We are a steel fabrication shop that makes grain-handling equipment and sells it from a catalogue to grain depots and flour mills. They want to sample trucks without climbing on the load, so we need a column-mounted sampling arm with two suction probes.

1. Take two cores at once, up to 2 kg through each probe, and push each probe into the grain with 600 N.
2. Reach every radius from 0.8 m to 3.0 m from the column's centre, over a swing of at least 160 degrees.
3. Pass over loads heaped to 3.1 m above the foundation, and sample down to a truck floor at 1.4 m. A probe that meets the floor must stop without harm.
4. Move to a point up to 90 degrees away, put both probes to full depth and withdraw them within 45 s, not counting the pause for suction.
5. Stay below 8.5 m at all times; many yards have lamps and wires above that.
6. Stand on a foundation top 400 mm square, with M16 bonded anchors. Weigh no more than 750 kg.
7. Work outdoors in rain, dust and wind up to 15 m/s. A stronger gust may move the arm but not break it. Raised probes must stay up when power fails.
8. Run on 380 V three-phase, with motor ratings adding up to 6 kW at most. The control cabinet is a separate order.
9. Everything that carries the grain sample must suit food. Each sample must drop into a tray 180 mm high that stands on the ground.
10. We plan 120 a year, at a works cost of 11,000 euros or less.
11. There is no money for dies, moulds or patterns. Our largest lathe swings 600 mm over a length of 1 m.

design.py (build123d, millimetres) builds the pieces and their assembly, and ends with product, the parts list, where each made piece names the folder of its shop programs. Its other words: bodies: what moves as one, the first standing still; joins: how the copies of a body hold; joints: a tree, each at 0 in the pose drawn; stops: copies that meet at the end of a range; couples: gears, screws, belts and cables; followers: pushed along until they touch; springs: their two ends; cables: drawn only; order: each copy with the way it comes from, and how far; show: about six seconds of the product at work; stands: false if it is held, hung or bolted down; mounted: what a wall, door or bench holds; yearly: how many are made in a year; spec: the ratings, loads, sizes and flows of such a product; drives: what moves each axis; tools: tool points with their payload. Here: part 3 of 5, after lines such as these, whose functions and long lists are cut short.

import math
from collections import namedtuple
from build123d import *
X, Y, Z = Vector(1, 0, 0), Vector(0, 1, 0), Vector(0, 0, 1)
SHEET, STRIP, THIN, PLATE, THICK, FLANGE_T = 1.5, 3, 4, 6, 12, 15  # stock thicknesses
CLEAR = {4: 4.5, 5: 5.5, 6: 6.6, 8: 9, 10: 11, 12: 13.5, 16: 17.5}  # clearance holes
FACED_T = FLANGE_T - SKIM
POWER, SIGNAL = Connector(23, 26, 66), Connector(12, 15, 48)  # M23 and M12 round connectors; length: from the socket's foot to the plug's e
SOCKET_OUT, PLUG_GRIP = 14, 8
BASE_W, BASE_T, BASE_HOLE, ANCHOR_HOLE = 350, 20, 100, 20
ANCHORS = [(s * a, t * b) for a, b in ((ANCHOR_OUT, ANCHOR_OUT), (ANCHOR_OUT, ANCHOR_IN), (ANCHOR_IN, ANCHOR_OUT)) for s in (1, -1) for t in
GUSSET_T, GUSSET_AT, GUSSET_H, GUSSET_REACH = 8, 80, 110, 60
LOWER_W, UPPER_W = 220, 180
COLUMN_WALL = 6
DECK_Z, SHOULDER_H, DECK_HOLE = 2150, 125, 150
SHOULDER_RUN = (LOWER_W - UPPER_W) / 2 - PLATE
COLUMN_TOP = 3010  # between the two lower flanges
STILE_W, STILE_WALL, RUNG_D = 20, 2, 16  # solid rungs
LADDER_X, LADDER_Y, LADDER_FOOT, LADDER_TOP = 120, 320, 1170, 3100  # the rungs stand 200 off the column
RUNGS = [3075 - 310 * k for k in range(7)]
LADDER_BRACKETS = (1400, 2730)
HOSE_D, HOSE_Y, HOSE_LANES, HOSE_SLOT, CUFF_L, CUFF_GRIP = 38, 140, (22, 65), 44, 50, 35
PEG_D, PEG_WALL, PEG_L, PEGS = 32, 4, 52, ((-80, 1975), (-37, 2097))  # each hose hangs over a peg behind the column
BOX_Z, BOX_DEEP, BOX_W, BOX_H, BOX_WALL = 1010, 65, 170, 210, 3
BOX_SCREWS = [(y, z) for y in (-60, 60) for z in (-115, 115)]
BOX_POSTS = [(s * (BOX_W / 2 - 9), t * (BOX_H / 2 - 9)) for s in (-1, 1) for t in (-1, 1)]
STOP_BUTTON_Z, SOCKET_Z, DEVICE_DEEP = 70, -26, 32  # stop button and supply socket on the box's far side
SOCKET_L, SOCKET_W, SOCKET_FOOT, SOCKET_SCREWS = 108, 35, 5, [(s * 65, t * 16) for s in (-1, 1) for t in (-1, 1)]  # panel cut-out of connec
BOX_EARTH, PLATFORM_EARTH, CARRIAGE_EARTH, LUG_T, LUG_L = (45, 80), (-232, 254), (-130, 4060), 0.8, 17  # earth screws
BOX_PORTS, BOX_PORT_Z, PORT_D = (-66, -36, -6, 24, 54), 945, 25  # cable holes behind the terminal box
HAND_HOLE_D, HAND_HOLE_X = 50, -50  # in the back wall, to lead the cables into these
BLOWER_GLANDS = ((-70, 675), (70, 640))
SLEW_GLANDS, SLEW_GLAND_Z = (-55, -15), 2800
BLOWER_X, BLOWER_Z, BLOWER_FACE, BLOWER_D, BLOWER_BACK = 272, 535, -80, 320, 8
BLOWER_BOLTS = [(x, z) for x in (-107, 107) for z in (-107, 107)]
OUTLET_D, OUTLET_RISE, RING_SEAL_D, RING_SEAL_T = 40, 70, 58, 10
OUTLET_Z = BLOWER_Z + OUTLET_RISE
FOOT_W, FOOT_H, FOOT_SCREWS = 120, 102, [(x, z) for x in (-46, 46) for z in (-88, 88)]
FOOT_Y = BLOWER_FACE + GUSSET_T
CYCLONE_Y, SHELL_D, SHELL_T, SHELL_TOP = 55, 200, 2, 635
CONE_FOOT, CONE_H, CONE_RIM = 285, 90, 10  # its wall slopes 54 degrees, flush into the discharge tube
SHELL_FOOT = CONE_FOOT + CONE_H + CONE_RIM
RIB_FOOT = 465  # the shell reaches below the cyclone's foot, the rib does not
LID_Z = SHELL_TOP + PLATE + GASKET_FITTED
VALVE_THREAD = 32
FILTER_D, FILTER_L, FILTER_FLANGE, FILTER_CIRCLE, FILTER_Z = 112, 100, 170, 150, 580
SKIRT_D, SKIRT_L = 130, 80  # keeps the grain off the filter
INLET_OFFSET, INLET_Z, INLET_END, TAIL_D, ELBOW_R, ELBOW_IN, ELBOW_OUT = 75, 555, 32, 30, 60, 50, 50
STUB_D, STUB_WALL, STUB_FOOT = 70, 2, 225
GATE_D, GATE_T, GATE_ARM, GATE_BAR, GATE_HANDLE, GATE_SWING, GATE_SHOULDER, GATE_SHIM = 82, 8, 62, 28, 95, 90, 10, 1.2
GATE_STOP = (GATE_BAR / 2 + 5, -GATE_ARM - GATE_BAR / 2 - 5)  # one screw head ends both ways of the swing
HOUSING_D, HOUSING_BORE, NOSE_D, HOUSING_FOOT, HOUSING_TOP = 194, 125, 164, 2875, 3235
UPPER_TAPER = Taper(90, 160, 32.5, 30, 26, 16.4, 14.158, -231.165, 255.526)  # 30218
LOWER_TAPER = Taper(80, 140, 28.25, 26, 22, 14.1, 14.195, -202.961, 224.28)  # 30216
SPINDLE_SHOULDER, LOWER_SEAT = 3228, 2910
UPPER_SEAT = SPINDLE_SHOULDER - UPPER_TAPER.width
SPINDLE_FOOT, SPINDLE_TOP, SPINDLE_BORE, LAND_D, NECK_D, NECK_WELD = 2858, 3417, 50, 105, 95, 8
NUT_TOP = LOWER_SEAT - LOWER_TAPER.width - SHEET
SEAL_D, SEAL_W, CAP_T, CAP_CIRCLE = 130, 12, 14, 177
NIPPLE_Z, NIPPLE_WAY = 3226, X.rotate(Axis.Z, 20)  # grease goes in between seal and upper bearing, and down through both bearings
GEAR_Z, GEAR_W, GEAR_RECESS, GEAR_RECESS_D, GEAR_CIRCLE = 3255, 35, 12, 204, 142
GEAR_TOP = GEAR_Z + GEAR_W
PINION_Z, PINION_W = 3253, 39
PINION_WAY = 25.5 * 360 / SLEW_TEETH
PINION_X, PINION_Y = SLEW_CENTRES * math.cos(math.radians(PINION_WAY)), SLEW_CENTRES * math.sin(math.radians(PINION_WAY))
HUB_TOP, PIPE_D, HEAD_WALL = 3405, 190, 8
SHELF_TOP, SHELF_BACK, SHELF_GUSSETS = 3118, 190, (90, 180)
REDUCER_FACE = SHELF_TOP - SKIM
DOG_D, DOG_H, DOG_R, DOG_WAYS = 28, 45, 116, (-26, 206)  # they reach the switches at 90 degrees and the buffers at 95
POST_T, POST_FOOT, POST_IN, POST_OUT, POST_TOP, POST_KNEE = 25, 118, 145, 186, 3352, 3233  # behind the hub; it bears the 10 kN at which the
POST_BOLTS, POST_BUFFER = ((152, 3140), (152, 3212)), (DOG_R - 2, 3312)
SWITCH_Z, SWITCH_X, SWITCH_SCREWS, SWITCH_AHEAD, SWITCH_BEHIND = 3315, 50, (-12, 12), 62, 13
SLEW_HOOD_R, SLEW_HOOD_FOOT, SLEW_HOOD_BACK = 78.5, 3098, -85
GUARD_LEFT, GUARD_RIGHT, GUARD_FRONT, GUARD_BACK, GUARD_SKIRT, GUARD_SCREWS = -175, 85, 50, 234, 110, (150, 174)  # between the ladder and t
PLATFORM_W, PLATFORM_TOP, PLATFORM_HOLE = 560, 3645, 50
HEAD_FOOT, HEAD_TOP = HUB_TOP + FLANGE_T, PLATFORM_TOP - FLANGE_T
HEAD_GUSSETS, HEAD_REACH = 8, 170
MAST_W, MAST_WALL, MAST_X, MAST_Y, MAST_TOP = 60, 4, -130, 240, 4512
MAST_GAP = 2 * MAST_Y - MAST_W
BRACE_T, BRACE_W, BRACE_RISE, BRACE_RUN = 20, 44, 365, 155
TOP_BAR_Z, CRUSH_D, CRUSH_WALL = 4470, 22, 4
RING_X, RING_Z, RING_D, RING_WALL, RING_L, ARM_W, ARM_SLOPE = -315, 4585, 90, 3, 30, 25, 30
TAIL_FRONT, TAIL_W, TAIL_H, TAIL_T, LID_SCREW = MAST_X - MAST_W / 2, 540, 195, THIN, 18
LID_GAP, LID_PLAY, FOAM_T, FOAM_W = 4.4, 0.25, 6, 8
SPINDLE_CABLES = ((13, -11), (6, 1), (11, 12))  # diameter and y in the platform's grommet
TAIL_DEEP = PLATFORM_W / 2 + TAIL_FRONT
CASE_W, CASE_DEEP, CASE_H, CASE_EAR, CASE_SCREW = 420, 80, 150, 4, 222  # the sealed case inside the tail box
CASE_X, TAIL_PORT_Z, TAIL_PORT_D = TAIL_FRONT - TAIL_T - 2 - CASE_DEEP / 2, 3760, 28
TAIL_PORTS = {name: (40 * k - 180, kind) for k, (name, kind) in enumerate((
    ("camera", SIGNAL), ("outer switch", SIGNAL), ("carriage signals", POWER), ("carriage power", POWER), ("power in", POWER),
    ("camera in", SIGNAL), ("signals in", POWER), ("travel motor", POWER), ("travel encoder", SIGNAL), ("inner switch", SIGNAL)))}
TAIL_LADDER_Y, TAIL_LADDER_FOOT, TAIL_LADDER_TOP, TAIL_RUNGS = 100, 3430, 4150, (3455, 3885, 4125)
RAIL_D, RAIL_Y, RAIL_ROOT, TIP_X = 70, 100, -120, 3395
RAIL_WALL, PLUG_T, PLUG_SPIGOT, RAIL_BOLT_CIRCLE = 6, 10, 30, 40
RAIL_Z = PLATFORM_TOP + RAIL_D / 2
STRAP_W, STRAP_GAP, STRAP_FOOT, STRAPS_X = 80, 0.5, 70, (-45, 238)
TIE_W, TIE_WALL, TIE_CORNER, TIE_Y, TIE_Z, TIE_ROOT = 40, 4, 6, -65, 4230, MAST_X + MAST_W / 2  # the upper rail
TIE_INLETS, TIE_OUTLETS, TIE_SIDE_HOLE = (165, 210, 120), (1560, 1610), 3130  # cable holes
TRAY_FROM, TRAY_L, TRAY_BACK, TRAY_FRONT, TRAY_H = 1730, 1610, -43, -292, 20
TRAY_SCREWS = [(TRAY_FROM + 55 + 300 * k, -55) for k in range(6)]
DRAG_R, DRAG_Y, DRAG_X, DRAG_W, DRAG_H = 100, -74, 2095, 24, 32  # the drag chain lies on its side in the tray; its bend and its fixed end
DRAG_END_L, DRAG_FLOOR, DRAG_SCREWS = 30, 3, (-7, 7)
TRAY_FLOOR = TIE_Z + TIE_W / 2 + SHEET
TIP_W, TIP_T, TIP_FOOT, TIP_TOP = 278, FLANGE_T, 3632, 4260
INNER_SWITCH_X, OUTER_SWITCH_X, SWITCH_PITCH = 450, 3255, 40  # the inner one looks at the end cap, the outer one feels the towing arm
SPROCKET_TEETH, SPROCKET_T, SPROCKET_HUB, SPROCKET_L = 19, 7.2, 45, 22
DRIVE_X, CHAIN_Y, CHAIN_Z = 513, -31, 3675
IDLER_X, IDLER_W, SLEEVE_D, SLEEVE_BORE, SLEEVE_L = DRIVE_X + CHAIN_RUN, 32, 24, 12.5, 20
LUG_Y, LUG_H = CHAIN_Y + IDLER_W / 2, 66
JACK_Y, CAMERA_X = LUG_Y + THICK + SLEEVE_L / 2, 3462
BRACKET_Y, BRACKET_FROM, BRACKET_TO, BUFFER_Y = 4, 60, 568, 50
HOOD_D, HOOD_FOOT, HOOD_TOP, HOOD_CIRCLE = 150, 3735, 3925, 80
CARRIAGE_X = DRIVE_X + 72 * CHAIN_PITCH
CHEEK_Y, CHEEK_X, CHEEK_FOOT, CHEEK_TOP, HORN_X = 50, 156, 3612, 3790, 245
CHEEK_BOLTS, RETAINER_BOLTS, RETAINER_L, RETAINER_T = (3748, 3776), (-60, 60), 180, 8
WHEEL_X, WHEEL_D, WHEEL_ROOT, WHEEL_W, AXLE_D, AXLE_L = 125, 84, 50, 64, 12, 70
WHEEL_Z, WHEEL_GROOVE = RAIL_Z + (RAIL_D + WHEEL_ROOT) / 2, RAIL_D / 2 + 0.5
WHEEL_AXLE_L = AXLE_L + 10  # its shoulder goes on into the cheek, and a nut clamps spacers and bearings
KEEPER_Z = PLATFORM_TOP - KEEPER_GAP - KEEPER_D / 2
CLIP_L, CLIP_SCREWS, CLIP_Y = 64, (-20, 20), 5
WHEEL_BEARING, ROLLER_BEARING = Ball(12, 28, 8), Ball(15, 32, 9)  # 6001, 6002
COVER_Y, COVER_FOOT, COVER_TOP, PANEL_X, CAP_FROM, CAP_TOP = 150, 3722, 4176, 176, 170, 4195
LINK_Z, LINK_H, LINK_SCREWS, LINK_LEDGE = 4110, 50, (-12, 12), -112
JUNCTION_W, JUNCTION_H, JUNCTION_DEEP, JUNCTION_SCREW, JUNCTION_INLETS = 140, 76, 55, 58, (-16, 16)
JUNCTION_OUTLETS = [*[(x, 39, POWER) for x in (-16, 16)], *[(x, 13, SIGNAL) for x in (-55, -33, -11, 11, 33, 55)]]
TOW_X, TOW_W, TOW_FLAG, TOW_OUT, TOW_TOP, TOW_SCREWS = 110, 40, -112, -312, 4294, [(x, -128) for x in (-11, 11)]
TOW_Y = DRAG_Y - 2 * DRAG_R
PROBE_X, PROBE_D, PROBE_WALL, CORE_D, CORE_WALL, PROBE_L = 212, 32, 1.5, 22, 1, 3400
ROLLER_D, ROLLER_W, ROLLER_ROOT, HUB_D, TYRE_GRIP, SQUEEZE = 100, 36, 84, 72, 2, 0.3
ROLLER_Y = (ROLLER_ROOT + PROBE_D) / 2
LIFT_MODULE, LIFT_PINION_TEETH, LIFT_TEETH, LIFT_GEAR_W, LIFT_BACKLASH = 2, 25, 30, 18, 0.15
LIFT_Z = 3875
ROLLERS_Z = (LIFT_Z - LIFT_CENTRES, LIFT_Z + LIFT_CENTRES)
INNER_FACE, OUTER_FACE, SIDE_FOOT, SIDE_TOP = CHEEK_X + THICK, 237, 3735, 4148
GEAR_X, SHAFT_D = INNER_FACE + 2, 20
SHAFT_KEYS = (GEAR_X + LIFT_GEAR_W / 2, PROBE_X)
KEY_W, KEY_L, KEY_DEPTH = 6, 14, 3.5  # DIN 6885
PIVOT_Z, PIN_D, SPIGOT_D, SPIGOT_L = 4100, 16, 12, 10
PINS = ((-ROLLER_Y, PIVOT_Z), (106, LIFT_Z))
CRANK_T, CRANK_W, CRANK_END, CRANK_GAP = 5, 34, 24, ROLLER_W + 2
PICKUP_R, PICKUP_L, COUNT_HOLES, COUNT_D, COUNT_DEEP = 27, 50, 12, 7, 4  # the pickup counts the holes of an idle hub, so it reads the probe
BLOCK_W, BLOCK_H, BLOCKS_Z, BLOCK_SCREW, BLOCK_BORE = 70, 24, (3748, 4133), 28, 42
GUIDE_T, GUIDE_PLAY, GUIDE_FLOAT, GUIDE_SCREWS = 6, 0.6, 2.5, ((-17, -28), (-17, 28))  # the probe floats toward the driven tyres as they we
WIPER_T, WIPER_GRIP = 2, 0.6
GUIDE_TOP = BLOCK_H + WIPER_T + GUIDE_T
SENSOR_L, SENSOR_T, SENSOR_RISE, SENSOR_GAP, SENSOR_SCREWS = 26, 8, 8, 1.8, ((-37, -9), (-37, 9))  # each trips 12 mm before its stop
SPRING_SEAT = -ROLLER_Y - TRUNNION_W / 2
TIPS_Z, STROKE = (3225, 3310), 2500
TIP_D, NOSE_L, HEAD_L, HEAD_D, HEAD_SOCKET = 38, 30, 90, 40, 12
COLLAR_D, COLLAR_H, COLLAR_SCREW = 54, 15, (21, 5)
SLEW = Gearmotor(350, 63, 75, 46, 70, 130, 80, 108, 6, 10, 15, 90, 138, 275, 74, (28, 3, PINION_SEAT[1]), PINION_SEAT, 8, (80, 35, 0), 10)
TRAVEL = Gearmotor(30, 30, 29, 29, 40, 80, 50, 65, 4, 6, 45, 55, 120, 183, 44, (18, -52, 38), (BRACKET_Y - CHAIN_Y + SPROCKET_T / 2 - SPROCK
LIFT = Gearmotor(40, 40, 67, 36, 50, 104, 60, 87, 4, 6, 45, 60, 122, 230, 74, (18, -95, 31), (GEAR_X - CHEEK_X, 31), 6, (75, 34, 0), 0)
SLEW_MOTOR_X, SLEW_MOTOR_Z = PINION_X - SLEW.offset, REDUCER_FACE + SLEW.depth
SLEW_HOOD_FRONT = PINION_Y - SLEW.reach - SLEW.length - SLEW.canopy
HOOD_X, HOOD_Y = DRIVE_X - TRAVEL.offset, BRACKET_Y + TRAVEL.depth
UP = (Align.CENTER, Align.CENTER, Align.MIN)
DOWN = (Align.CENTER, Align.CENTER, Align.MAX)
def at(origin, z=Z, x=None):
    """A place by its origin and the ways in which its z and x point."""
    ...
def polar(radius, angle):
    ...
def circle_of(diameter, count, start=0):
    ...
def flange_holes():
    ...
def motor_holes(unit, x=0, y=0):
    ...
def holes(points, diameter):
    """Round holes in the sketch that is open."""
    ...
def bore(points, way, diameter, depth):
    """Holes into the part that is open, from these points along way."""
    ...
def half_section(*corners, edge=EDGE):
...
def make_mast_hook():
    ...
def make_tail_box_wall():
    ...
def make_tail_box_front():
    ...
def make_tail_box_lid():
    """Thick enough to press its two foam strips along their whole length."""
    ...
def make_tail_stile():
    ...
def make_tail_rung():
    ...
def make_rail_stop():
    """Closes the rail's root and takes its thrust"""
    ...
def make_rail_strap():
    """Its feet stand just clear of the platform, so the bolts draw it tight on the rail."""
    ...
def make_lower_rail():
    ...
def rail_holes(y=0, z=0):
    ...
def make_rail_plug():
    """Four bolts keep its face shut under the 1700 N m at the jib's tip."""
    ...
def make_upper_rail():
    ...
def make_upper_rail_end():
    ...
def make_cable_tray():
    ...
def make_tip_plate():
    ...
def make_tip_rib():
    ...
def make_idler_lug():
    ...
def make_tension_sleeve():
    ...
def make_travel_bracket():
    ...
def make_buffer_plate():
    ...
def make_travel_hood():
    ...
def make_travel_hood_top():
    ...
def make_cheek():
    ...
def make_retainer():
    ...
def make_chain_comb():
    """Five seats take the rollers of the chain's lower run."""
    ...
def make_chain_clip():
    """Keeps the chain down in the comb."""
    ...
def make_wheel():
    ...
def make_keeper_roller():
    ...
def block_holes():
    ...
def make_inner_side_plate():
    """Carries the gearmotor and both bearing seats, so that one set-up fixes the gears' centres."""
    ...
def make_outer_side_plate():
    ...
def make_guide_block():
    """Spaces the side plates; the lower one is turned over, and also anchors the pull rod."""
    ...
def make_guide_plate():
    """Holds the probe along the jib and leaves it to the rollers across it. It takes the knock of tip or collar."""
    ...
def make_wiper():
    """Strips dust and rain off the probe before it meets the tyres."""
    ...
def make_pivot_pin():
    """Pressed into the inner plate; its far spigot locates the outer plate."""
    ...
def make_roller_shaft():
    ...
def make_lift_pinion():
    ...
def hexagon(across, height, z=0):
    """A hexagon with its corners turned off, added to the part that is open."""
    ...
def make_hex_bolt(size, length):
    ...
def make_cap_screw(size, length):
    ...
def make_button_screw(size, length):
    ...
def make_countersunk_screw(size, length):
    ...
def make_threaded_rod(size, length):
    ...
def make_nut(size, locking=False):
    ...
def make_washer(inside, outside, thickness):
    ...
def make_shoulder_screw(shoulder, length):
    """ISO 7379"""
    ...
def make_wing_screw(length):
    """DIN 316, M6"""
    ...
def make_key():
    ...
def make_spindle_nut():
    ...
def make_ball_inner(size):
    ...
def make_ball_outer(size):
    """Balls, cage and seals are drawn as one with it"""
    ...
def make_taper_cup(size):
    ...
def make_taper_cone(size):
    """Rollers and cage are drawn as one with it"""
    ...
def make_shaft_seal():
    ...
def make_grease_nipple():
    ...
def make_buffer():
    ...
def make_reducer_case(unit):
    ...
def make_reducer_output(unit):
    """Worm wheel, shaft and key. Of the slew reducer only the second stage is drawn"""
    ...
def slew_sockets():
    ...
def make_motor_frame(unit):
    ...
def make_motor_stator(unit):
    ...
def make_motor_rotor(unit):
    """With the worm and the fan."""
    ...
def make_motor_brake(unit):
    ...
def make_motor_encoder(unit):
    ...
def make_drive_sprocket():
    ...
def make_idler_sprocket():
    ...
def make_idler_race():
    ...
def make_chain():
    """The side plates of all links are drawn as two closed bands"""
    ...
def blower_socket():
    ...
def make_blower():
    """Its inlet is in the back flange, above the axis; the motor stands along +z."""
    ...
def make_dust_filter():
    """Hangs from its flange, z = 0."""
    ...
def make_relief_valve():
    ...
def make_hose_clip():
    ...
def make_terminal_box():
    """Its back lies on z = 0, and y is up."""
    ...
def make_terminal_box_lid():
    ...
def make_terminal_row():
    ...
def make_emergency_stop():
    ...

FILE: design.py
def make_supply_socket():
    with BuildPart() as socket:
        Box(140, 43, SOCKET_FOOT, align=UP)
        Box(117, 43, 29, align=UP)
        fillet(socket.edges().filter_by(Axis.Z), 4)
        Box(SOCKET_L - 4, SOCKET_W - 1, 20, align=DOWN)
        with Locations((0, 0, 29)):
            Box(SOCKET_L, SOCKET_W, 12, align=DOWN, mode=Mode.SUBTRACT)
            with Locations((SOCKET_L / 2, 8, 0)):
                Box(6, 3, 12, align=DOWN)  # key
        with Locations((-45, 0, 19), (45, 0, 19)):
            Cylinder(3, 55, rotation=(90, 0, 0))  # pegs for the plug's levers
        bore([(x, y, 0) for x, y in SOCKET_SCREWS], Z, CLEAR[4], SOCKET_FOOT)
    return socket.part


def case_sockets():
    return [(at((CASE_DEEP / 2, y, TAIL_PORT_Z - PLATFORM_TOP), X), kind) for y, kind in TAIL_PORTS.values()]


def make_terminal_case():
    """Wired on the bench; its sockets stand through the tail box's front. The lid is on top."""
    with BuildPart() as case:
        with BuildSketch():
            RectangleRounded(CASE_DEEP, CASE_W, 6)
        extrude(amount=CASE_H)
        with Locations((10, 0, 0)):
            Box(24, 2 * CASE_SCREW + 18, CASE_EAR, align=UP)
        bore([(10, side * CASE_SCREW, 0) for side in (-1, 1)], Z, CLEAR[6], CASE_EAR)
        for place, kind in case_sockets():
            sockets([place], kind, TAIL_T + 2)
    return case.part


def junction_sockets():
    """Place, kind and stand: two through link and panel, the rest underneath."""
    return [*[(at((x, 0, 0), -Z), POWER, PLATE + SHEET) for x in JUNCTION_INLETS], *[(at((x, JUNCTION_H / 2, z), Y), kind, 0) for x, z, kind in JUNCTION_OUTLETS]]


def make_junction_box():
    """Wired on the bench. Its back lies on z = 0, and y is down."""
    with BuildPart() as box:
        with BuildSketch():
            RectangleRounded(JUNCTION_W, JUNCTION_H, 6)
        extrude(amount=JUNCTION_DEEP)
        bore([(side * JUNCTION_SCREW, 0, 0) for side in (-1, 1)], Z, 6, 12)
        for place, kind, stand in junction_sockets():
            sockets([place], kind, stand)
    return box.part


def make_plug(kind):
    """From its socket's foot. The coupling nut is drawn as one with it"""
    mouth, nut = SOCKET_OUT - PLUG_GRIP, SOCKET_OUT + 6
    with BuildPart() as plug:
        revolve(half_section((kind.thread, mouth), (kind.d, mouth), (kind.d, nut), (kind.d - 3, nut), (kind.d - 3, kind.length - 10), (kind.d - 6, kind.length), (0, kind.length),
                             (0, SOCKET_OUT), (kind.thread, SOCKET_OUT)), Axis.Z)
    return plug.part


def make_cable_gland(size, opening):
    with BuildPart() as gland:
        Cylinder(size / 2, 9 if size == 20 else 7, align=DOWN)
        hexagon(size + 5, 6)
        Cylinder(size / 2 + 1, 14, align=UP)
        hexagon(size + 5, 13, 11)
        if opening:
            Hole(opening / 2)
    return gland.part


def make_thin_nut(size, across, height):
    with BuildPart() as nut:
        hexagon(across, height)
        Hole(size / 2)
    return nut.part


def make_grommet(hole, inside, panel, lip=1.5):
    rim = hole + 2 * lip
    with BuildPart() as grommet:
        revolve(half_section((inside, -lip - panel), (rim, -lip - panel), (rim, -panel), (hole, -panel), (hole, 0), (rim, 0), (rim, lip), (inside, lip), edge=0.4), Axis.Z)
    return grommet.part


def make_platform_grommet():
    """Keeps the rain out of spindle and column, and carries the weight of the cables."""
    seat, rim = PLATFORM_HOLE + 3.5, PLATFORM_HOLE + 10
    with BuildPart() as grommet:
        revolve(half_section((0, -FLANGE_T - 3), (rim - 3, -FLANGE_T - 3), (rim - 3, -FLANGE_T), (seat, -FLANGE_T), (seat, 0), (rim, 0), (rim, 4), (0, 4)), Axis.Z)
        for d, y in SPINDLE_CABLES:
            with Locations((0, y)):
                Hole(d / 2)
    return grommet.part


def make_lid_seal():
    with BuildPart() as foam:
        Box(FOAM_W, TAIL_W - 2 * TAIL_T, FOAM_T, align=DOWN)
    return foam.part


def make_earth_lug():
    with BuildPart() as lug:
        with BuildSketch():
            Circle(6)
            Rectangle(LUG_L - 4, 3, align=(Align.MIN, Align.CENTER))
            holes([(0, 0)], 6.4)
        extrude(amount=LUG_T)
        with Locations(at((LUG_L, 0, 2.2), -X)):
            Cylinder(2.1, 6, align=UP)
            Cylinder(1.2, 3, align=UP, mode=Mode.SUBTRACT)
    return lug.part


def make_drag_end():
    """End bracket of the drag chain; the cables pass along x."""
    with BuildPart() as end:
        Box(DRAG_END_L, DRAG_W, DRAG_H, align=UP)
        with Locations((0, 0, DRAG_FLOOR)):
            Box(DRAG_END_L, DRAG_W - 8, DRAG_H - DRAG_FLOOR - 2, align=UP, mode=Mode.SUBTRACT)
        bore([(x, 0, 0) for x in DRAG_SCREWS], Z, CLEAR[4], DRAG_FLOOR)
        bore([(x, 0, DRAG_FLOOR) for x in DRAG_SCREWS], Z, 8.5, DRAG_H)
    return end.part


def make_slot_liner():
    with BuildPart() as liner:
        for width, z, height in ((HOSE_SLOT, 0, GUSSET_T), (HOSE_SLOT + 3, -SHEET, SHEET), (HOSE_SLOT + 3, GUSSET_T, SHEET)):
            with BuildSketch(Plane.XY.offset(z)):
                hose_slot(width)
                hose_slot(HOSE_SLOT - 3, Mode.SUBTRACT)
            extrude(amount=height)
    return liner.part


def make_slew_switch():
    """A threaded barrel that looks along -z."""
    with BuildPart() as switch:
        with Locations((0, 0, SWITCH_BEHIND)):
            Cylinder(6, SWITCH_BEHIND + SWITCH_AHEAD, align=DOWN)
    return switch.part


def make_pickup():
    """A threaded barrel; its face is z = 0."""
    with BuildPart() as pickup:
        Cylinder(SIGNAL.thread / 2, PICKUP_L, align=UP)
    return pickup.part


def make_travel_switch(high, lens=False):
    with BuildPart() as switch:
        Box(66, 28, high, align=UP)
        fillet(switch.edges().filter_by(Axis.Z), 3)
        if lens:
            with Locations(at((33, 0, high - 8), X)):
                Cylinder(6, 3, align=UP)
        bore([(side * SWITCH_PITCH / 2, 0, 0) for side in (-1, 1)], Z, CLEAR[4], high)
        bore([(side * SWITCH_PITCH / 2, 0, 10) for side in (-1, 1)], Z, 8, high)
    return switch.part


def make_probe_sensor():
    """Its face is x = 0; the slots set its gap."""
    with BuildPart() as sensor:
        with BuildSketch():
            Rectangle(SENSOR_L, 30, align=(Align.MAX, Align.CENTER))
            with Locations(*[(-SENSOR_L / 2, y) for _, y in SENSOR_SCREWS]):
                SlotCenterToCenter(14, CLEAR[4], mode=Mode.SUBTRACT)
        extrude(amount=SENSOR_T)
    return sensor.part


def make_camera():
    """On a stem that screws in from below; it looks back and down at the load."""
    view = Vector(-math.cos(math.radians(28)), 0, -math.sin(math.radians(28)))
    with BuildPart() as camera:
        with Locations((0, 0, 10)):
            Cylinder(4, 10, align=DOWN)
        Cylinder(6, 105, align=DOWN)
        with Locations(at(Vector(0, 0, -112) - view * 8, view, Y)):
            Cylinder(24, 98, align=UP)
        bore([Vector(0, 0, -112) + view * 90], -view, 40, 10)
    return camera.part


def make_hose_cuff():
    """The end of a hose, drawn as a piece of its own"""
    with BuildPart() as cuff:
        extrude(round_tube(HOSE_D, (HOSE_D - TAIL_D) / 2), CUFF_L)
    return cuff.part


# ---------------------------------------------------------------- places

SIDES = (-1, 1)
QUARTERS = [Rot(0, 0, 90 * k) for k in range(4)]
UNITS = [Pos(CARRIAGE_X, 0, 0) * Rot(0, 0, turn) for turn in (180, 0)]  # the inner lift unit is the outer one turned round
PROBES = [unit * Pos(PROBE_X, 0, z) for unit, z in zip(UNITS, TIPS_Z)]
SLEW_UNIT = at((PINION_X, PINION_Y, REDUCER_FACE), -Z, X)
TRAVEL_UNIT = at((DRIVE_X, BRACKET_Y, CHAIN_Z), -Y, X)
LIFT_UNITS = [unit * at((CHEEK_X, ROLLER_Y, LIFT_Z), X, Y) for unit in UNITS]
WHEELS = [unit * at((side * WHEEL_X, -CHEEK_Y - THICK, WHEEL_Z), -Y) for unit in UNITS for side in SIDES]
KEEPERS = [Pos(0, 0, KEEPER_Z - WHEEL_Z) * wheel for wheel in WHEELS]
SHAFTS = [unit * at((0, ROLLER_Y, z), X, Y) * Rot(0, 0, turn) for unit in UNITS for z, turn in zip(ROLLERS_Z, (90, 0))]
IDLERS = [unit * at((PROBE_X, -ROLLER_Y, z), X, Y) for unit in UNITS for z in ROLLERS_Z]
PIVOTS = [unit * at((PROBE_X, -ROLLER_Y, PIVOT_Z), X, Y) for unit in UNITS]
RODS = [unit * at((PROBE_X, SPRING_SEAT, BLOCKS_Z[0]), -Y) for unit in UNITS]
GUIDES = [unit * at((PROBE_X, 0, z - side * BLOCK_H / 2), Z * side, X) for unit in UNITS for z, side in zip(BLOCKS_Z, SIDES)]
SENSORS = [guide * Pos(-target / 2 - SENSOR_GAP, 0, GUIDE_TOP + SENSOR_RISE) for guide, target in zip(GUIDES, 2 * (TIP_D, COLLAR_D))]
PICKUPS = [idler * at((0, -PICKUP_R, -CRANK_GAP / 2), -Z) for idler in IDLERS[1::2]]
BLOWERS = [at((side * BLOWER_X, BLOWER_FACE, BLOWER_Z), -Y, X) for side in SIDES]
CYCLONES = [Pos(side * BLOWER_X, CYCLONE_Y, 0) for side in SIDES]
GATES = [cyclone * at((0, -GATE_ARM, STUB_FOOT), -Z) for cyclone in CYCLONES]
ELBOWS = [cyclone * at((INLET_OFFSET, INLET_END, INLET_Z), Y, X * -side) for cyclone, side in zip(CYCLONES, SIDES)]
CUFFS = [*[probe * Pos(0, 0, PROBE_L - CUFF_GRIP) for probe in PROBES], *[elbow * at((ELBOW_R + ELBOW_OUT - CUFF_GRIP, 0, ELBOW_IN + ELBOW_R), X) for elbow in ELBOWS]]
TERMINAL_BOX = at((-LOWER_W / 2, 0, BOX_Z), -X, -Y)
STOP_BUTTON, SUPPLY = [TERMINAL_BOX * at((-BOX_W / 2, z, DEVICE_DEEP), -X) for z in (STOP_BUTTON_Z, SOCKET_Z)]
EARTHS = [TERMINAL_BOX * at((*BOX_EARTH, BOX_WALL), Z, -X), at((*PLATFORM_EARTH, PLATFORM_TOP), Z, -Y), UNITS[1] * at((CHEEK_X, *CARRIAGE_EARTH), -X, -Z)]
CASE = Pos(CASE_X, 0, PLATFORM_TOP)
JUNCTION = at((CARRIAGE_X, SHEET + PLATE - COVER_Y, LINK_Z), Y, X)
PLUGS = {"column": [*[(blower * blower_socket(), POWER) for blower in BLOWERS], *[(SLEW_UNIT * place, kind) for place, kind in slew_sockets()]],
         "jib": [(CASE * place * Pos(0, 0, TAIL_T + 2), kind) for place, kind in case_sockets()],
         "carriage": [(JUNCTION * place * Pos(0, 0, stand), kind) for place, kind, stand in junction_sockets()]}
DRAG_ENDS = [Pos(DRAG_X, DRAG_Y, TRAY_FLOOR), at((CARRIAGE_X + TOW_X, TOW_Y, TOW_TOP), -Z)]
TRAVEL_SWITCHES = [at((INNER_SWITCH_X, TIE_Y, TIE_Z - TIE_W / 2), -Z, X), at((OUTER_SWITCH_X, TIE_Y - TIE_W / 2, TIE_Z), -Y, X)]
TIE_PORTS = [*[(x, -Z) for x in TIE_INLETS], *[(x, Z) for x in TIE_OUTLETS], (TIE_SIDE_HOLE, -Y)]
IDLER = at((IDLER_X, CHAIN_Y, CHAIN_Z), -Y, X)
RING = Vector(RING_X, -MAST_Y, RING_Z)
ARM_WAY, RING_WAY = X.rotate(Axis.Y, ARM_SLOPE), Z.rotate(Axis.Y, ARM_SLOPE)
FLIP = Rot(180, 0, 0)


def along(z):
    return Pos(0, 0, z)


def ends(place, half):
    """Both ends of something that lies along z about this place, each facing outward."""
    return [place * FLIP * along(half), place * along(half)]


def many(shape, places):
    return [shape.moved(place) for place in places]


def plugs_of(kind):
    return [place for plugs in PLUGS.values() for place, its_kind in plugs if its_kind is kind]


if __name__ == "__main__":
    shoulder_way = Vector(SHOULDER_H, 0, SHOULDER_RUN).normalized()
    roller_bearings = [shaft * along(x) for shaft in SHAFTS for x in (INNER_FACE - ROLLER_BEARING.width, OUTER_FACE)]
    idler_bearings = [end * along(-ROLLER_BEARING.width) for idler in IDLERS for end in ends(idler, ROLLER_W / 2)]
    wheel_bearings = [wheel * along(z) for wheel in WHEELS for z in (AXLE_L - WHEEL_W, AXLE_L - WHEEL_BEARING.width)]
    end_washers = [TRAVEL_UNIT * along(TRAVEL.seat[0] + SPROCKET_L), *[lift * along(LIFT.seat[0] + LIFT_GEAR_W) for lift in LIFT_UNITS]]
    assembly = Compound(children=[
        make_base_plate(),  # Base plate-1
        *many(make_base_gusset(), [turn * at((LOWER_W / 2, side * GUSSET_AT + GUSSET_T / 2, BASE_T), -Y, X) for turn in QUARTERS for side in SIDES]),  # Base gusset
        *many(make_threaded_rod(16, 42), [Pos(x, y, 42) for x, y in ANCHORS]),  # Anchor stud
        *many(make_washer(17, 30, 3), [Pos(x, y, BASE_T) for x, y in ANCHORS]),  # Anchor washer
        *many(make_nut(16), [Pos(x, y, BASE_T + 3) for x, y in ANCHORS]),  # Anchor nut
        along(BASE_T) * make_lower_column(),  # Lower column-1
        along(DECK_Z - THICK) * make_shoulder_deck(),  # Shoulder deck-1
        *many(make_shoulder_plate(), [turn * at((UPPER_W / 2 + SHOULDER_RUN, 0, DECK_Z), shoulder_way, Y) for turn in QUARTERS]),  # Shoulder plate
        along(DECK_Z) * make_upper_column(),  # Upper column-1
        along(COLUMN_TOP - FLANGE_T) * make_column_flange(),  # Column flange-1
        along(COLUMN_TOP + FACED_T) * FLIP * make_housing_flange(),  # Housing flange-1
        *many(make_ladder_stile(), [Pos(side * LADDER_X, LADDER_Y, LADDER_FOOT) for side in SIDES]),  # Ladder stile
        *many(make_ladder_rung(), [at((STILE_W / 2 - LADDER_X, LADDER_Y, z), X) for z in RUNGS]),  # Ladder rung
        Pos(0, LOWER_W / 2, LADDER_BRACKETS[0]) * make_lower_ladder_bracket(),  # Lower ladder bracket-1
        Pos(sum(HOSE_LANES) / 2, HOSE_Y, LADDER_BRACKETS[0]) * make_slot_liner(),  # Slot liner-1
        Pos(0, UPPER_W / 2, LADDER_BRACKETS[1]) * make_upper_ladder_bracket(),  # Upper ladder bracket-1
        *many(make_hose_peg(), [at((x, LOWER_W / 2, z), Y) for x, z in PEGS]),  # Hose peg
        at((HAND_HOLE_X, LOWER_W / 2, BOX_PORT_Z), Y) * make_grommet(HAND_HOLE_D, 0, COLUMN_WALL, 2),  # Hand hole cap-1
        *many(make_blower_bracket(), [at((side * BLOWER_X, BLOWER_FACE, BLOWER_Z), Y, X * side) for side in SIDES]),  # Blower bracket
        TERMINAL_BOX * make_terminal_box(),  # Terminal box-1
        TERMINAL_BOX * make_terminal_row(),  # Terminal row-1
        TERMINAL_BOX * make_terminal_box_lid(),  # Terminal box lid-1
        *many(make_button_screw(4, 10), [TERMINAL_BOX * Pos(x, y, BOX_DEEP) for x, y in BOX_POSTS]),  # Box lid screw
        STOP_BUTTON * make_emergency_stop(),  # Emergency stop-1
        STOP_BUTTON * FLIP * along(BOX_WALL + 1) * make_thin_nut(22, 25, 3),  # Panel nut-1
        SUPPLY * make_supply_socket(),  # Supply socket-1
        *many(make_button_screw(4, 10), [SUPPLY * Pos(x, y, SOCKET_FOOT) for x, y in SOCKET_SCREWS]),  # Socket screw
        *many(make_earth_lug(), EARTHS),  # Earth lug
        *many(make_button_screw(6, 10), [earth * along(LUG_T) for earth in EARTHS]),  # Earth screw
        *many(make_button_screw(6, 10), [TERMINAL_BOX * Pos(y, z, THIN) for y, z in BOX_SCREWS]),  # Terminal box screw
        *many(make_grommet(PORT_D, PORT_D - 3, BOX_WALL + COLUMN_WALL), [TERMINAL_BOX * Pos(-y, BOX_PORT_Z - BOX_Z, BOX_WALL) for y in BOX_PORTS]),  # Box grommet
        *many(make_cable_gland(25, 19), [at((x, -LOWER_W / 2, z), -Y) for x, z in BLOWER_GLANDS]),  # Large gland
        *many(make_cable_gland(20, 13), [at((x, UPPER_W / 2, SLEW_GLAND_Z), Y) for x in SLEW_GLANDS]),  # Small gland
        *many(make_plug(POWER), plugs_of(POWER)),  # Large plug
        *many(make_plug(SIGNAL), plugs_of(SIGNAL)),  # Small plug

        *many(make_cyclone_shell(), [cyclone * along(SHELL_FOOT) for cyclone in CYCLONES]),  # Cyclone shell
        *many(make_cyclone_cone(), [cyclone * along(CONE_FOOT) for cyclone in CYCLONES]),  # Cyclone cone
        *many(make_cyclone_flange(), [cyclone * along(SHELL_TOP) for cyclone in CYCLONES]),  # Cyclone flange
        *many(make_cyclone_gasket(), [cyclone * along(SHELL_TOP + PLATE) for cyclone in CYCLONES]),  # Cyclone gasket
        *many(make_cyclone_lid(), [cyclone * along(LID_Z) for cyclone in CYCLONES]),  # Cyclone lid
        *many(make_wing_screw(12), [cyclone * Pos(x, y, LID_Z + THIN) for cyclone in CYCLONES for x, y in lid_holes()]),  # Lid wing screw
        *many(make_relief_valve(), [cyclone * along(LID_Z + THIN) for cyclone in CYCLONES]),  # Relief valve
        *many(make_thin_nut(VALVE_THREAD, 36, 6), [cyclone * along(LID_Z) * FLIP for cyclone in CYCLONES]),  # Valve nut
        *many(make_filter_deck(), [cyclone * along(FILTER_Z - PLATE) for cyclone in CYCLONES]),  # Filter deck
        *many(make_filter_skirt(), [cyclone * along(FILTER_Z - PLATE - SKIRT_L) for cyclone in CYCLONES]),  # Filter skirt
        *many(make_dust_filter(), [cyclone * along(FILTER_Z) for cyclone in CYCLONES]),  # Dust filter
        *many(make_wing_screw(12), [cyclone * Pos(x, y, FILTER_Z + THIN) * Rot(0, 0, 120 * k) for cyclone in CYCLONES for k, (x, y) in enumerate(filter_holes())]),  # Filter wing screw
        *many(make_inlet_elbow(), ELBOWS),  # Inlet elbow
        *many(make_outlet_pipe(), [at((side * BLOWER_X, FOOT_Y, OUTLET_Z), Y) for side in SIDES]),  # Outlet pipe
        *many(make_cyclone_foot(), [at((side * BLOWER_X, FOOT_Y, BLOWER_Z), Y, -X) for side in SIDES]),  # Cyclone foot
        *many(make_cyclone_rib(), [at((side * BLOWER_X - THIN / 2, FOOT_Y + PLATE, RIB_FOOT), X, Y) for side in SIDES]),  # Cyclone rib
        *many(make_countersunk_screw(6, 16), [blower * Pos(x, y, 0) for blower in BLOWERS for x, y in FOOT_SCREWS]),  # Foot screw
        *many(make_discharge_tube(), [cyclone * along(STUB_FOOT) for cyclone in CYCLONES]),  # Discharge tube
        *many(make_gate_seat(), [cyclone * along(STUB_FOOT) for cyclone in CYCLONES]),  # Gate seat
        *many(make_discharge_gate(), [cyclone * along(STUB_FOOT - GATE_T) for cyclone in CYCLONES]),  # Discharge gate
        *many(make_washer(8.1, 14, GATE_SHIM), [gate * along(GATE_T) for gate in GATES]),  # Gate shim
        *many(make_washer(8.4, 16, 0.5), [gate * along(GATE_T + GATE_SHIM) for gate in GATES]),  # Gate spring washer
        *many(make_shoulder_screw(8, GATE_SHOULDER), [gate * along(GATE_SHOULDER) for gate in GATES]),  # Gate pivot
        *many(make_cap_screw(6, 10), [cyclone * at((*GATE_STOP, STUB_FOOT), -Z) for cyclone in CYCLONES]),  # Gate stop screw
        *many(make_blower_seal(), [at((side * BLOWER_X, BLOWER_FACE + (GUSSET_T - RING_SEAL_T) / 2, OUTLET_Z), Y) for side in SIDES]),  # Blower seal
        *many(make_blower(), BLOWERS),  # Blower
        *many(make_cap_screw(8, 16), [blower * Pos(x, y, BLOWER_BACK) for blower in BLOWERS for x, y in BLOWER_BOLTS]),  # Blower screw
        *many(make_hose_cuff(), CUFFS),  # Hose cuff
        *many(make_hose_clip(), [cuff * along(12) for cuff in CUFFS]),  # Hose clip

        along(HOUSING_FOOT) * make_slew_housing(),  # Slew housing-1
        along(SHELF_TOP - FLANGE_T) * make_motor_shelf(),  # Motor shelf-1
        *many(make_shelf_gusset(), [Rot(0, 0, way) * at((HOUSING_D / 2, GUSSET_T / 2, SHELF_TOP - FLANGE_T), -Y, X) for way in SHELF_GUSSETS]),  # Shelf gusset
        along(UPPER_SEAT) * make_taper_cup(UPPER_TAPER),  # Upper bearing outer ring-1

        along(UPPER_SEAT) * make_taper_cone(UPPER_TAPER),  # Upper bearing inner ring-1
        along(LOWER_SEAT) * FLIP * make_taper_cup(LOWER_TAPER),  # Lower bearing outer ring-1
        along(LOWER_SEAT) * FLIP * make_taper_cone(LOWER_TAPER),  # Lower bearing inner ring-1
        along(HOUSING_TOP) * make_seal_cap(),  # Seal cap-1
        along(HOUSING_TOP + CAP_T - SEAL_W) * make_shaft_seal(),  # Shaft seal-1
        *many(make_cap_screw(6, 25), [Pos(x, y, HOUSING_TOP + CAP_T) for x, y in circle_of(CAP_CIRCLE, 4, 45)]),  # Seal cap screw
        along(HOUSING_FOOT) * at(nipple_seat(), NIPPLE_WAY, Z) * make_grease_nipple(),  # Grease nipple-1
        along(SPINDLE_FOOT) * make_spindle(),  # Spindle-1
        along(NUT_TOP) * make_grease_shield(),  # Grease shield-1
        along(NUT_TOP) * make_spindle_nut(),  # Spindle lock nut-1
        along(GEAR_TOP + FACED_T) * FLIP * make_hub_disc(),  # Hub disc-1
        along(GEAR_TOP + FACED_T) * make_hub_sleeve(),  # Hub sleeve-1
        along(HUB_TOP - FACED_T) * make_hub_flange(),  # Hub flange-1
        along(HUB_TOP) * make_head_flange(),  # Head flange-1
        along(GEAR_Z) * make_slew_gear(),  # Slew gear-1
        *many(make_cap_screw(10, 35), [Pos(x, y, GEAR_Z + GEAR_RECESS) * FLIP for x, y in circle_of(GEAR_CIRCLE, 6)]),  # Gear screw
        *many(make_stop_dog(), [Pos(*polar(DOG_R, way), GEAR_TOP) for way in DOG_WAYS]),  # Stop dog
        *many(make_cap_screw(12, 60), [Pos(*polar(DOG_R, way), GEAR_TOP + DOG_H) for way in DOG_WAYS]),  # Dog screw
        *many(make_hex_bolt(12, 50), [Pos(x, y, 0) * place for place in (along(COLUMN_TOP - FLANGE_T) * FLIP, along(HEAD_FOOT)) for x, y in flange_holes()]),  # Flange bolt
        *many(make_nut(12, True), [Pos(x, y, 0) * place for place in (along(COLUMN_TOP + FACED_T), along(HUB_TOP - FACED_T) * FLIP) for x, y in flange_holes()]),  # Flange nut
        SLEW_UNIT * make_reducer_case(SLEW),  # Slew reducer-1
        SLEW_UNIT * Rot(0, 0, 180 - PINION_WAY) * make_reducer_output(SLEW),  # Slew output-1
        SLEW_UNIT * make_motor_frame(SLEW),  # Slew motor-1
        SLEW_UNIT * make_motor_stator(SLEW),  # Slew stator-1
        SLEW_UNIT * make_motor_rotor(SLEW),  # Slew rotor-1
        SLEW_UNIT * make_motor_brake(SLEW),  # Slew brake-1
        SLEW_UNIT * make_motor_encoder(SLEW),  # Slew encoder-1
        *many(make_washer(10.5, 20, 2), [SLEW_UNIT * Pos(x, y, FACED_T) for x, y in motor_holes(SLEW)]),  # Slew reducer washer
        *many(make_hex_bolt(10, 30), [SLEW_UNIT * Pos(x, y, FACED_T + 2) for x, y in motor_holes(SLEW)]),  # Slew reducer bolt
        Pos(PINION_X, PINION_Y, PINION_Z) * Rot(0, 0, PINION_WAY + 180) * make_slew_pinion(),  # Slew pinion-1
        Pos(PINION_X, PINION_Y, PINION_Z + PINION_W) * make_washer(10.5, 36, 3),  # Pinion washer-1
        Pos(PINION_X, PINION_Y, PINION_Z + PINION_W + 3) * make_hex_bolt(10, 20),  # Pinion screw-1
        at((-1.5 * POST_T, 0, SHELF_TOP), X, Y) * make_stop_lug(),  # Stop lug-1
        at((-POST_T / 2, 0, SHELF_TOP), X, Y) * make_stop_post(),  # Stop post-1
        *many(make_hex_bolt(12, 45), [at((POST_T / 2, y, z), X) for y, z in POST_BOLTS]),  # Post bolt
        at((0, POST_OUT, SWITCH_Z), Y, X) * make_switch_plate(),  # Switch plate-1
        *many(make_cap_screw(6, 16), [at((0, POST_OUT + THIN, SWITCH_Z + z), Y) for z in SWITCH_SCREWS]),  # Switch plate screw
        *many(make_slew_switch(), [at((side * SWITCH_X, POST_OUT, SWITCH_Z), Y) for side in SIDES]),  # Slew limit switch
        *many(make_thin_nut(12, 18, 6), [at((side * SWITCH_X, y, SWITCH_Z), Y) for side in SIDES for y in (POST_OUT - 6, POST_OUT + THIN)]),  # Switch nut
        *many(make_buffer(), [at((side * POST_T / 2, *POST_BUFFER), X * side) for side in SIDES]),  # Slew buffer
        *many(make_buffer(), [at((BRACKET_TO + THICK, BUFFER_Y, RAIL_Z), X), at((TIP_X, BUFFER_Y, RAIL_Z), -X)]),  # Buffer
        at((SLEW_MOTOR_X, SLEW_HOOD_BACK, SLEW_MOTOR_Z), -Y, X) * make_slew_hood(),  # Slew hood-1
        at((SLEW_MOTOR_X, SLEW_HOOD_FRONT, SLEW_MOTOR_Z), -Y, X) * make_slew_hood_end(),  # Slew hood end-1
        *many(make_button_screw(6, 10), [at((SLEW_MOTOR_X + x, SLEW_HOOD_FRONT - SHEET, SLEW_MOTOR_Z + z), -Y) for x, z in circle_of(HOOD_CIRCLE, 4, 45)]),  # Slew hood screw
        along(POST_TOP) * make_gear_guard(),  # Gear guard-1
        *many(make_button_screw(6, 12), [Pos(0, y, POST_TOP + STRIP) for y in GUARD_SCREWS]),  # Guard screw

        along(HEAD_FOOT) * make_head_tube(),  # Head tube-1
        *many(make_head_gusset(), [Rot(0, 0, 360 * k / HEAD_GUSSETS) * at((PIPE_D / 2, GUSSET_T / 2, HEAD_FOOT), -Y, X) for k in range(HEAD_GUSSETS)]),  # Head gusset
        along(HEAD_TOP) * make_platform(),  # Platform-1
        along(PLATFORM_TOP) * make_platform_grommet(),  # Platform grommet-1
        *many(make_mast(), [Pos(MAST_X, side * MAST_Y, PLATFORM_TOP) for side in SIDES]),  # Mast
        *many(make_mast_cap(), [Pos(MAST_X, side * MAST_Y, MAST_TOP) for side in SIDES]),  # Mast cap
        *many(make_brace(), [at((TIE_ROOT, side * MAST_Y + BRACE_T / 2, PLATFORM_TOP), -Y, X) for side in SIDES]),  # Brace
        at((MAST_X, -MAST_GAP / 2, TIE_Z), Y, X) * make_cross_bar(),  # Cross bar-1
        at((TAIL_FRONT, TIE_Y, TIE_Z), X) * make_crush_sleeve(),  # Crush sleeve-1
        at((MAST_X, -MAST_GAP / 2, TOP_BAR_Z), Y, X) * make_top_bar(),  # Top bar-1
        at(RING + ARM_WAY * RING_D / 2, ARM_WAY, RING_WAY) * make_hose_arm(),  # Hose arm-1
        at(RING - RING_WAY * RING_L / 2, RING_WAY, ARM_WAY) * make_hose_ring(),  # Hose ring-1
        at(RING + RING_WAY * RING_L / 2, RING_WAY, ARM_WAY) * make_grommet(RING_D - 2 * RING_WALL, RING_D - 2 * RING_WALL - 3, RING_L),  # Ring liner-1
        at((TIE_ROOT, MAST_Y + 20, TOP_BAR_Z), -Y, X) * make_mast_hook(),  # Mast hook-1
        Pos(-PLATFORM_W / 2, 0, PLATFORM_TOP) * make_tail_box_wall(),  # Tail box wall-1
        at((TAIL_FRONT - TAIL_T, 0, PLATFORM_TOP), X, Y) * make_tail_box_front(),  # Tail box front-1
        at((1 - PLATFORM_W / 2, 0, PLATFORM_TOP + TAIL_H), X, Y) * make_tail_box_lid(),  # Tail box lid-1
        *many(make_lid_seal(), [Pos(TAIL_FRONT - TAIL_DEEP / 2 + side * (TAIL_DEEP - 2 - FOAM_W) / 2, 0, PLATFORM_TOP + TAIL_H + LID_GAP) for side in SIDES]),  # Lid seal
        *many(make_button_screw(4, 10), [at((TAIL_FRONT - TAIL_DEEP / 2, side * (TAIL_W / 2 + LID_PLAY + TAIL_T), PLATFORM_TOP + TAIL_H - LID_SCREW), Y * side) for side in SIDES]),  # Lid screw
        CASE * make_terminal_case(),  # Terminal case-1
        *many(make_button_screw(6, 12), [CASE * Pos(10, side * CASE_SCREW, CASE_EAR) for side in SIDES]),  # Case screw
        *many(make_tail_stile(), [Pos(-(PLATFORM_W + STILE_W) / 2, side * TAIL_LADDER_Y, TAIL_LADDER_FOOT) for side in SIDES]),  # Tail stile
        *many(make_tail_rung(), [at((-(PLATFORM_W + STILE_W) / 2, STILE_W / 2 - TAIL_LADDER_Y, z), Y) for z in TAIL_RUNGS]),  # Tail rung

        *many(make_rail_stop(), [at((RAIL_ROOT - THICK, side * RAIL_Y, PLATFORM_TOP), X, Y) for side in SIDES]),  # Rail stop
        *many(make_lower_rail(), [at((RAIL_ROOT, side * RAIL_Y, RAIL_Z), X) for side in SIDES]),  # Lower rail
        *many(make_rail_plug(), [at((TIP_X - PLUG_T, side * RAIL_Y, RAIL_Z), X) for side in SIDES]),  # Rail plug
        *many(make_hex_bolt(12, 35), [at((TIP_X + TIP_T, y, z), X) for side in SIDES for y, z in rail_holes(side * RAIL_Y, RAIL_Z)]),  # Rail bolt
        *many(make_rail_strap(), [at((x - STRAP_W / 2, side * RAIL_Y, RAIL_Z), X, Y) for x in STRAPS_X for side in SIDES]),  # Rail strap
        *many(make_hex_bolt(10, 20), [Pos(x, y, PLATFORM_TOP + STRAP_GAP + THIN) for x, y in strap_holes()]),  # Strap bolt
        at((TIE_ROOT + THICK, TIE_Y, TIE_Z), X, Y) * make_upper_rail(),  # Upper rail-1
        *many(make_upper_rail_end(), [at((x, TIE_Y, TIE_Z), X, Y) for x in (TIE_ROOT, TIP_X - THICK)]),  # Upper rail end
        *many(make_grommet(PORT_D, PORT_D - 3, TIE_WALL), [at(Vector(x, TIE_Y, TIE_Z) + way * TIE_W / 2, way) for x, way in TIE_PORTS]),  # Rail grommet
        at((TAIL_FRONT, TIE_Y, TIE_Z), -X) * make_hex_bolt(12, 80),  # Upper rail root bolt-1
        at((TIP_X + TIP_T, TIE_Y, TIE_Z), X) * make_hex_bolt(12, 30),  # Upper rail tip bolt-1
        at((TRAY_FROM, 0, TIE_Z + TIE_W / 2), X, Y) * make_cable_tray(),  # Cable tray-1
        *many(make_button_screw(4, 6), [Pos(x, y, TRAY_FLOOR) for x, y in TRAY_SCREWS]),  # Tray screw
        *many(make_drag_end(), DRAG_ENDS),  # Drag chain end
        *many(make_button_screw(4, 10), [end * Pos(x, 0, DRAG_FLOOR) for end in DRAG_ENDS for x in DRAG_SCREWS]),  # Drag chain screw
        TRAVEL_SWITCHES[0] * make_travel_switch(36, lens=True),  # Inner limit switch-1
        TRAVEL_SWITCHES[1] * make_travel_switch(16),  # Outer limit switch-1
        *many(make_cap_screw(4, 16), [switch * Pos(side * SWITCH_PITCH / 2, 0, 10) for switch in TRAVEL_SWITCHES for side in SIDES]),  # Switch screw
        at((TIP_X, 0, TIP_FOOT), X, Y) * make_tip_plate(),  # Tip plate-1
        *many(make_tip_rib(), [at((TIP_X, y, TIP_FOOT), -Y, X) for y in (-TIP_W / 2, TIP_W / 2 + PLATE)]),  # Tip rib
        at((TIP_X + TIP_T, LUG_Y + THICK, CHAIN_Z), -Y, X) * make_idler_lug(),  # Idler lug-1
        Pos(CAMERA_X, LUG_Y + THICK / 2, CHAIN_Z - LUG_H / 2) * make_camera(),  # Camera-1
        IDLER * make_idler_race(),  # Idler inner race-1
        IDLER * Rot(0, 0, 180 / SPROCKET_TEETH - 90) * make_idler_sprocket(),  # Idler sprocket-1
        IDLER * along(IDLER_W / 2) * make_hex_bolt(12, 80),  # Idler bolt-1
        IDLER * FLIP * along(IDLER_W / 2 + THICK) * make_tension_sleeve(),  # Tension sleeve-1
        IDLER * FLIP * along(IDLER_W / 2 + THICK + SLEEVE_L) * make_nut(12, True),  # Idler nut-1
        at((IDLER_X - SLEEVE_D / 2 - 50, JACK_Y, CHAIN_Z), -X) * make_hex_bolt(8, 50),  # Tension screw-1
        at((TIP_X, JACK_Y, CHAIN_Z), -X) * make_nut(8),  # Tension lock nut-1
        TRAVEL_UNIT * make_travel_bracket(),  # Travel bracket-1
        at((BRACKET_TO, 0, RAIL_Z), X, Y) * make_buffer_plate(),  # Buffer plate-1
        TRAVEL_UNIT * make_reducer_case(TRAVEL),  # Travel reducer-1
        TRAVEL_UNIT * Rot(0, 0, -90) * make_reducer_output(TRAVEL),  # Travel output-1
        TRAVEL_UNIT * make_motor_frame(TRAVEL),  # Travel motor-1
        TRAVEL_UNIT * make_motor_stator(TRAVEL),  # Travel stator-1
        TRAVEL_UNIT * make_motor_rotor(TRAVEL),  # Travel rotor-1
        TRAVEL_UNIT * make_motor_encoder(TRAVEL),  # Travel encoder-1
        *many(make_cap_screw(6, 25), [place * Pos(x, y, THICK) for place, unit in ((TRAVEL_UNIT, TRAVEL), *[(lift, LIFT) for lift in LIFT_UNITS]) for x, y in motor_holes(unit)]),  # Reducer screw
        at((DRIVE_X, CHAIN_Y, CHAIN_Z), -Y, X) * Rot(0, 0, -90) * make_drive_sprocket(),  # Drive sprocket-1
        *many(make_washer(6.6, 22, 2), end_washers),  # End washer
        *many(make_button_screw(6, 16), [washer * along(2) for washer in end_washers]),  # End screw
        at((DRIVE_X, CHAIN_Y, CHAIN_Z), -Y, X) * make_chain(),  # Chain-1
        Pos(HOOD_X, HOOD_Y, HOOD_FOOT) * make_travel_hood(),  # Travel hood-1
        Pos(HOOD_X, HOOD_Y, HOOD_TOP) * make_travel_hood_top(),  # Travel hood top-1
        *many(make_button_screw(6, 10), [Pos(HOOD_X + x, HOOD_Y + y, HOOD_TOP + SHEET) for x, y in circle_of(HOOD_CIRCLE, 4, 45)]),  # Travel hood screw

        *many(make_cheek(), [unit * at((0, -CHEEK_Y, CHEEK_FOOT), -Y, X) for unit in UNITS]),  # Carriage cheek
        Pos(CARRIAGE_X, 0, CHEEK_FOOT - RETAINER_T) * make_retainer(),  # Retainer-1
        *many(make_button_screw(6, 20), [Pos(CARRIAGE_X + x, side * (CHEEK_Y + THICK / 2), CHEEK_FOOT - RETAINER_T) * FLIP for side in SIDES for x in RETAINER_BOLTS]),  # Retainer screw
        at((CARRIAGE_X, CHAIN_Y + THIN / 2, CHEEK_FOOT), -Y, X) * make_chain_comb(),  # Chain comb-1
        at((CARRIAGE_X - CLIP_L / 2, 0, CHEEK_FOOT), X, Y) * make_chain_clip(),  # Chain clip-1
        *many(make_button_screw(6, 10), [Pos(CARRIAGE_X + x, CLIP_Y, CHEEK_FOOT + STRIP) for x in CLIP_SCREWS]),  # Clip screw
        *many(make_wheel(), [wheel * along(AXLE_L - WHEEL_W) for wheel in WHEELS]),  # Wheel
        *many(make_ball_outer(WHEEL_BEARING), wheel_bearings),  # Wheel bearing outer ring
        *many(make_ball_inner(WHEEL_BEARING), wheel_bearings),  # Wheel bearing inner ring
        *many(make_washer(12.2, 17, AXLE_L - WHEEL_W), WHEELS),  # Wheel spacer
        *many(make_washer(12.2, 17, WHEEL_W - 2 * WHEEL_BEARING.width), [wheel * along(AXLE_L - WHEEL_W + WHEEL_BEARING.width) for wheel in WHEELS]),  # Bearing spacer
        *many(make_keeper_roller(), [keeper * along(0.5) for keeper in KEEPERS]),  # Keeper roller
        *many(make_shoulder_screw(AXLE_D, WHEEL_AXLE_L), [wheel * along(AXLE_L) for wheel in WHEELS]),  # Wheel axle
        *many(make_washer(10.5, 20, 2), [wheel * FLIP * along(THICK) for wheel in WHEELS]),  # Axle washer
        *many(make_nut(10, True), [wheel * FLIP * along(THICK + 2) for wheel in WHEELS]),  # Axle nut
        *many(make_shoulder_screw(AXLE_D, AXLE_L), [keeper * along(AXLE_L) for keeper in KEEPERS]),  # Keeper axle
        *many(make_inner_side_plate(), [unit * at((CHEEK_X, 0, LIFT_Z), X, Y) for unit in UNITS]),  # Inner side plate
        *many(make_outer_side_plate(), [unit * at((OUTER_FACE, 0, LIFT_Z), X, Y) for unit in UNITS]),  # Outer side plate
        *many(make_cap_screw(6, 25), [unit * at((INNER_FACE, side * (CHEEK_Y + THICK / 2), z), X) for unit in UNITS for side in SIDES for z in CHEEK_BOLTS]),  # Cheek screw
        *many(make_guide_block(), GUIDES),  # Guide block
        *many(make_wiper(), [guide * along(BLOCK_H) for guide in GUIDES]),  # Wiper
        *many(make_guide_plate(), [guide * along(BLOCK_H + WIPER_T) for guide in GUIDES]),  # Guide plate
        *many(make_button_screw(4, 16), [guide * Pos(x, y, GUIDE_TOP) for guide in GUIDES for x, y in GUIDE_SCREWS]),  # Guide screw
        *many(make_button_screw(6, 20), [unit * at((CHEEK_X, y, LIFT_Z + z), -X) for unit in UNITS for y, z in block_holes()]),  # Inner block screw
        *many(make_countersunk_screw(6, 20), [unit * at((OUTER_FACE + THICK, y, LIFT_Z + z), X) for unit in UNITS for y, z in block_holes()]),  # Outer block screw
        *many(make_probe_sensor(), SENSORS),  # Probe sensor
        *many(make_washer(4.3, 8, SENSOR_RISE), [guide * Pos(x, y, GUIDE_TOP) for guide in GUIDES for x, y in SENSOR_SCREWS]),  # Sensor spacer
        *many(make_button_screw(4, 35), [guide * Pos(x, y, GUIDE_TOP + SENSOR_RISE + SENSOR_T) for guide in GUIDES for x, y in SENSOR_SCREWS]),  # Sensor screw
        *many(make_pivot_pin(), [unit * at((INNER_FACE, y, z), X) for unit in UNITS for y, z in PINS]),  # Pivot pin
        *many(make_reducer_case(LIFT), LIFT_UNITS),  # Lift reducer
        *many(make_reducer_output(LIFT), [lift * Rot(0, 0, 90) for lift in LIFT_UNITS]),  # Lift output
        *many(make_motor_frame(LIFT), LIFT_UNITS),  # Lift motor
        *many(make_motor_stator(LIFT), LIFT_UNITS),  # Lift stator
        *many(make_motor_rotor(LIFT), LIFT_UNITS),  # Lift rotor
        *many(make_motor_brake(LIFT), LIFT_UNITS),  # Lift brake
        *many(make_lift_pinion(), [lift * along(LIFT.seat[0]) * Rot(0, 0, 90) for lift in LIFT_UNITS]),  # Lift pinion
        *many(make_roller_shaft(), [shaft * along(INNER_FACE) for shaft in SHAFTS]),  # Roller shaft
        *many(make_key(), [shaft * at((SHAFT_D / 2 - KEY_DEPTH, 0, x), X, Z) for shaft in SHAFTS for x in SHAFT_KEYS]),  # Key
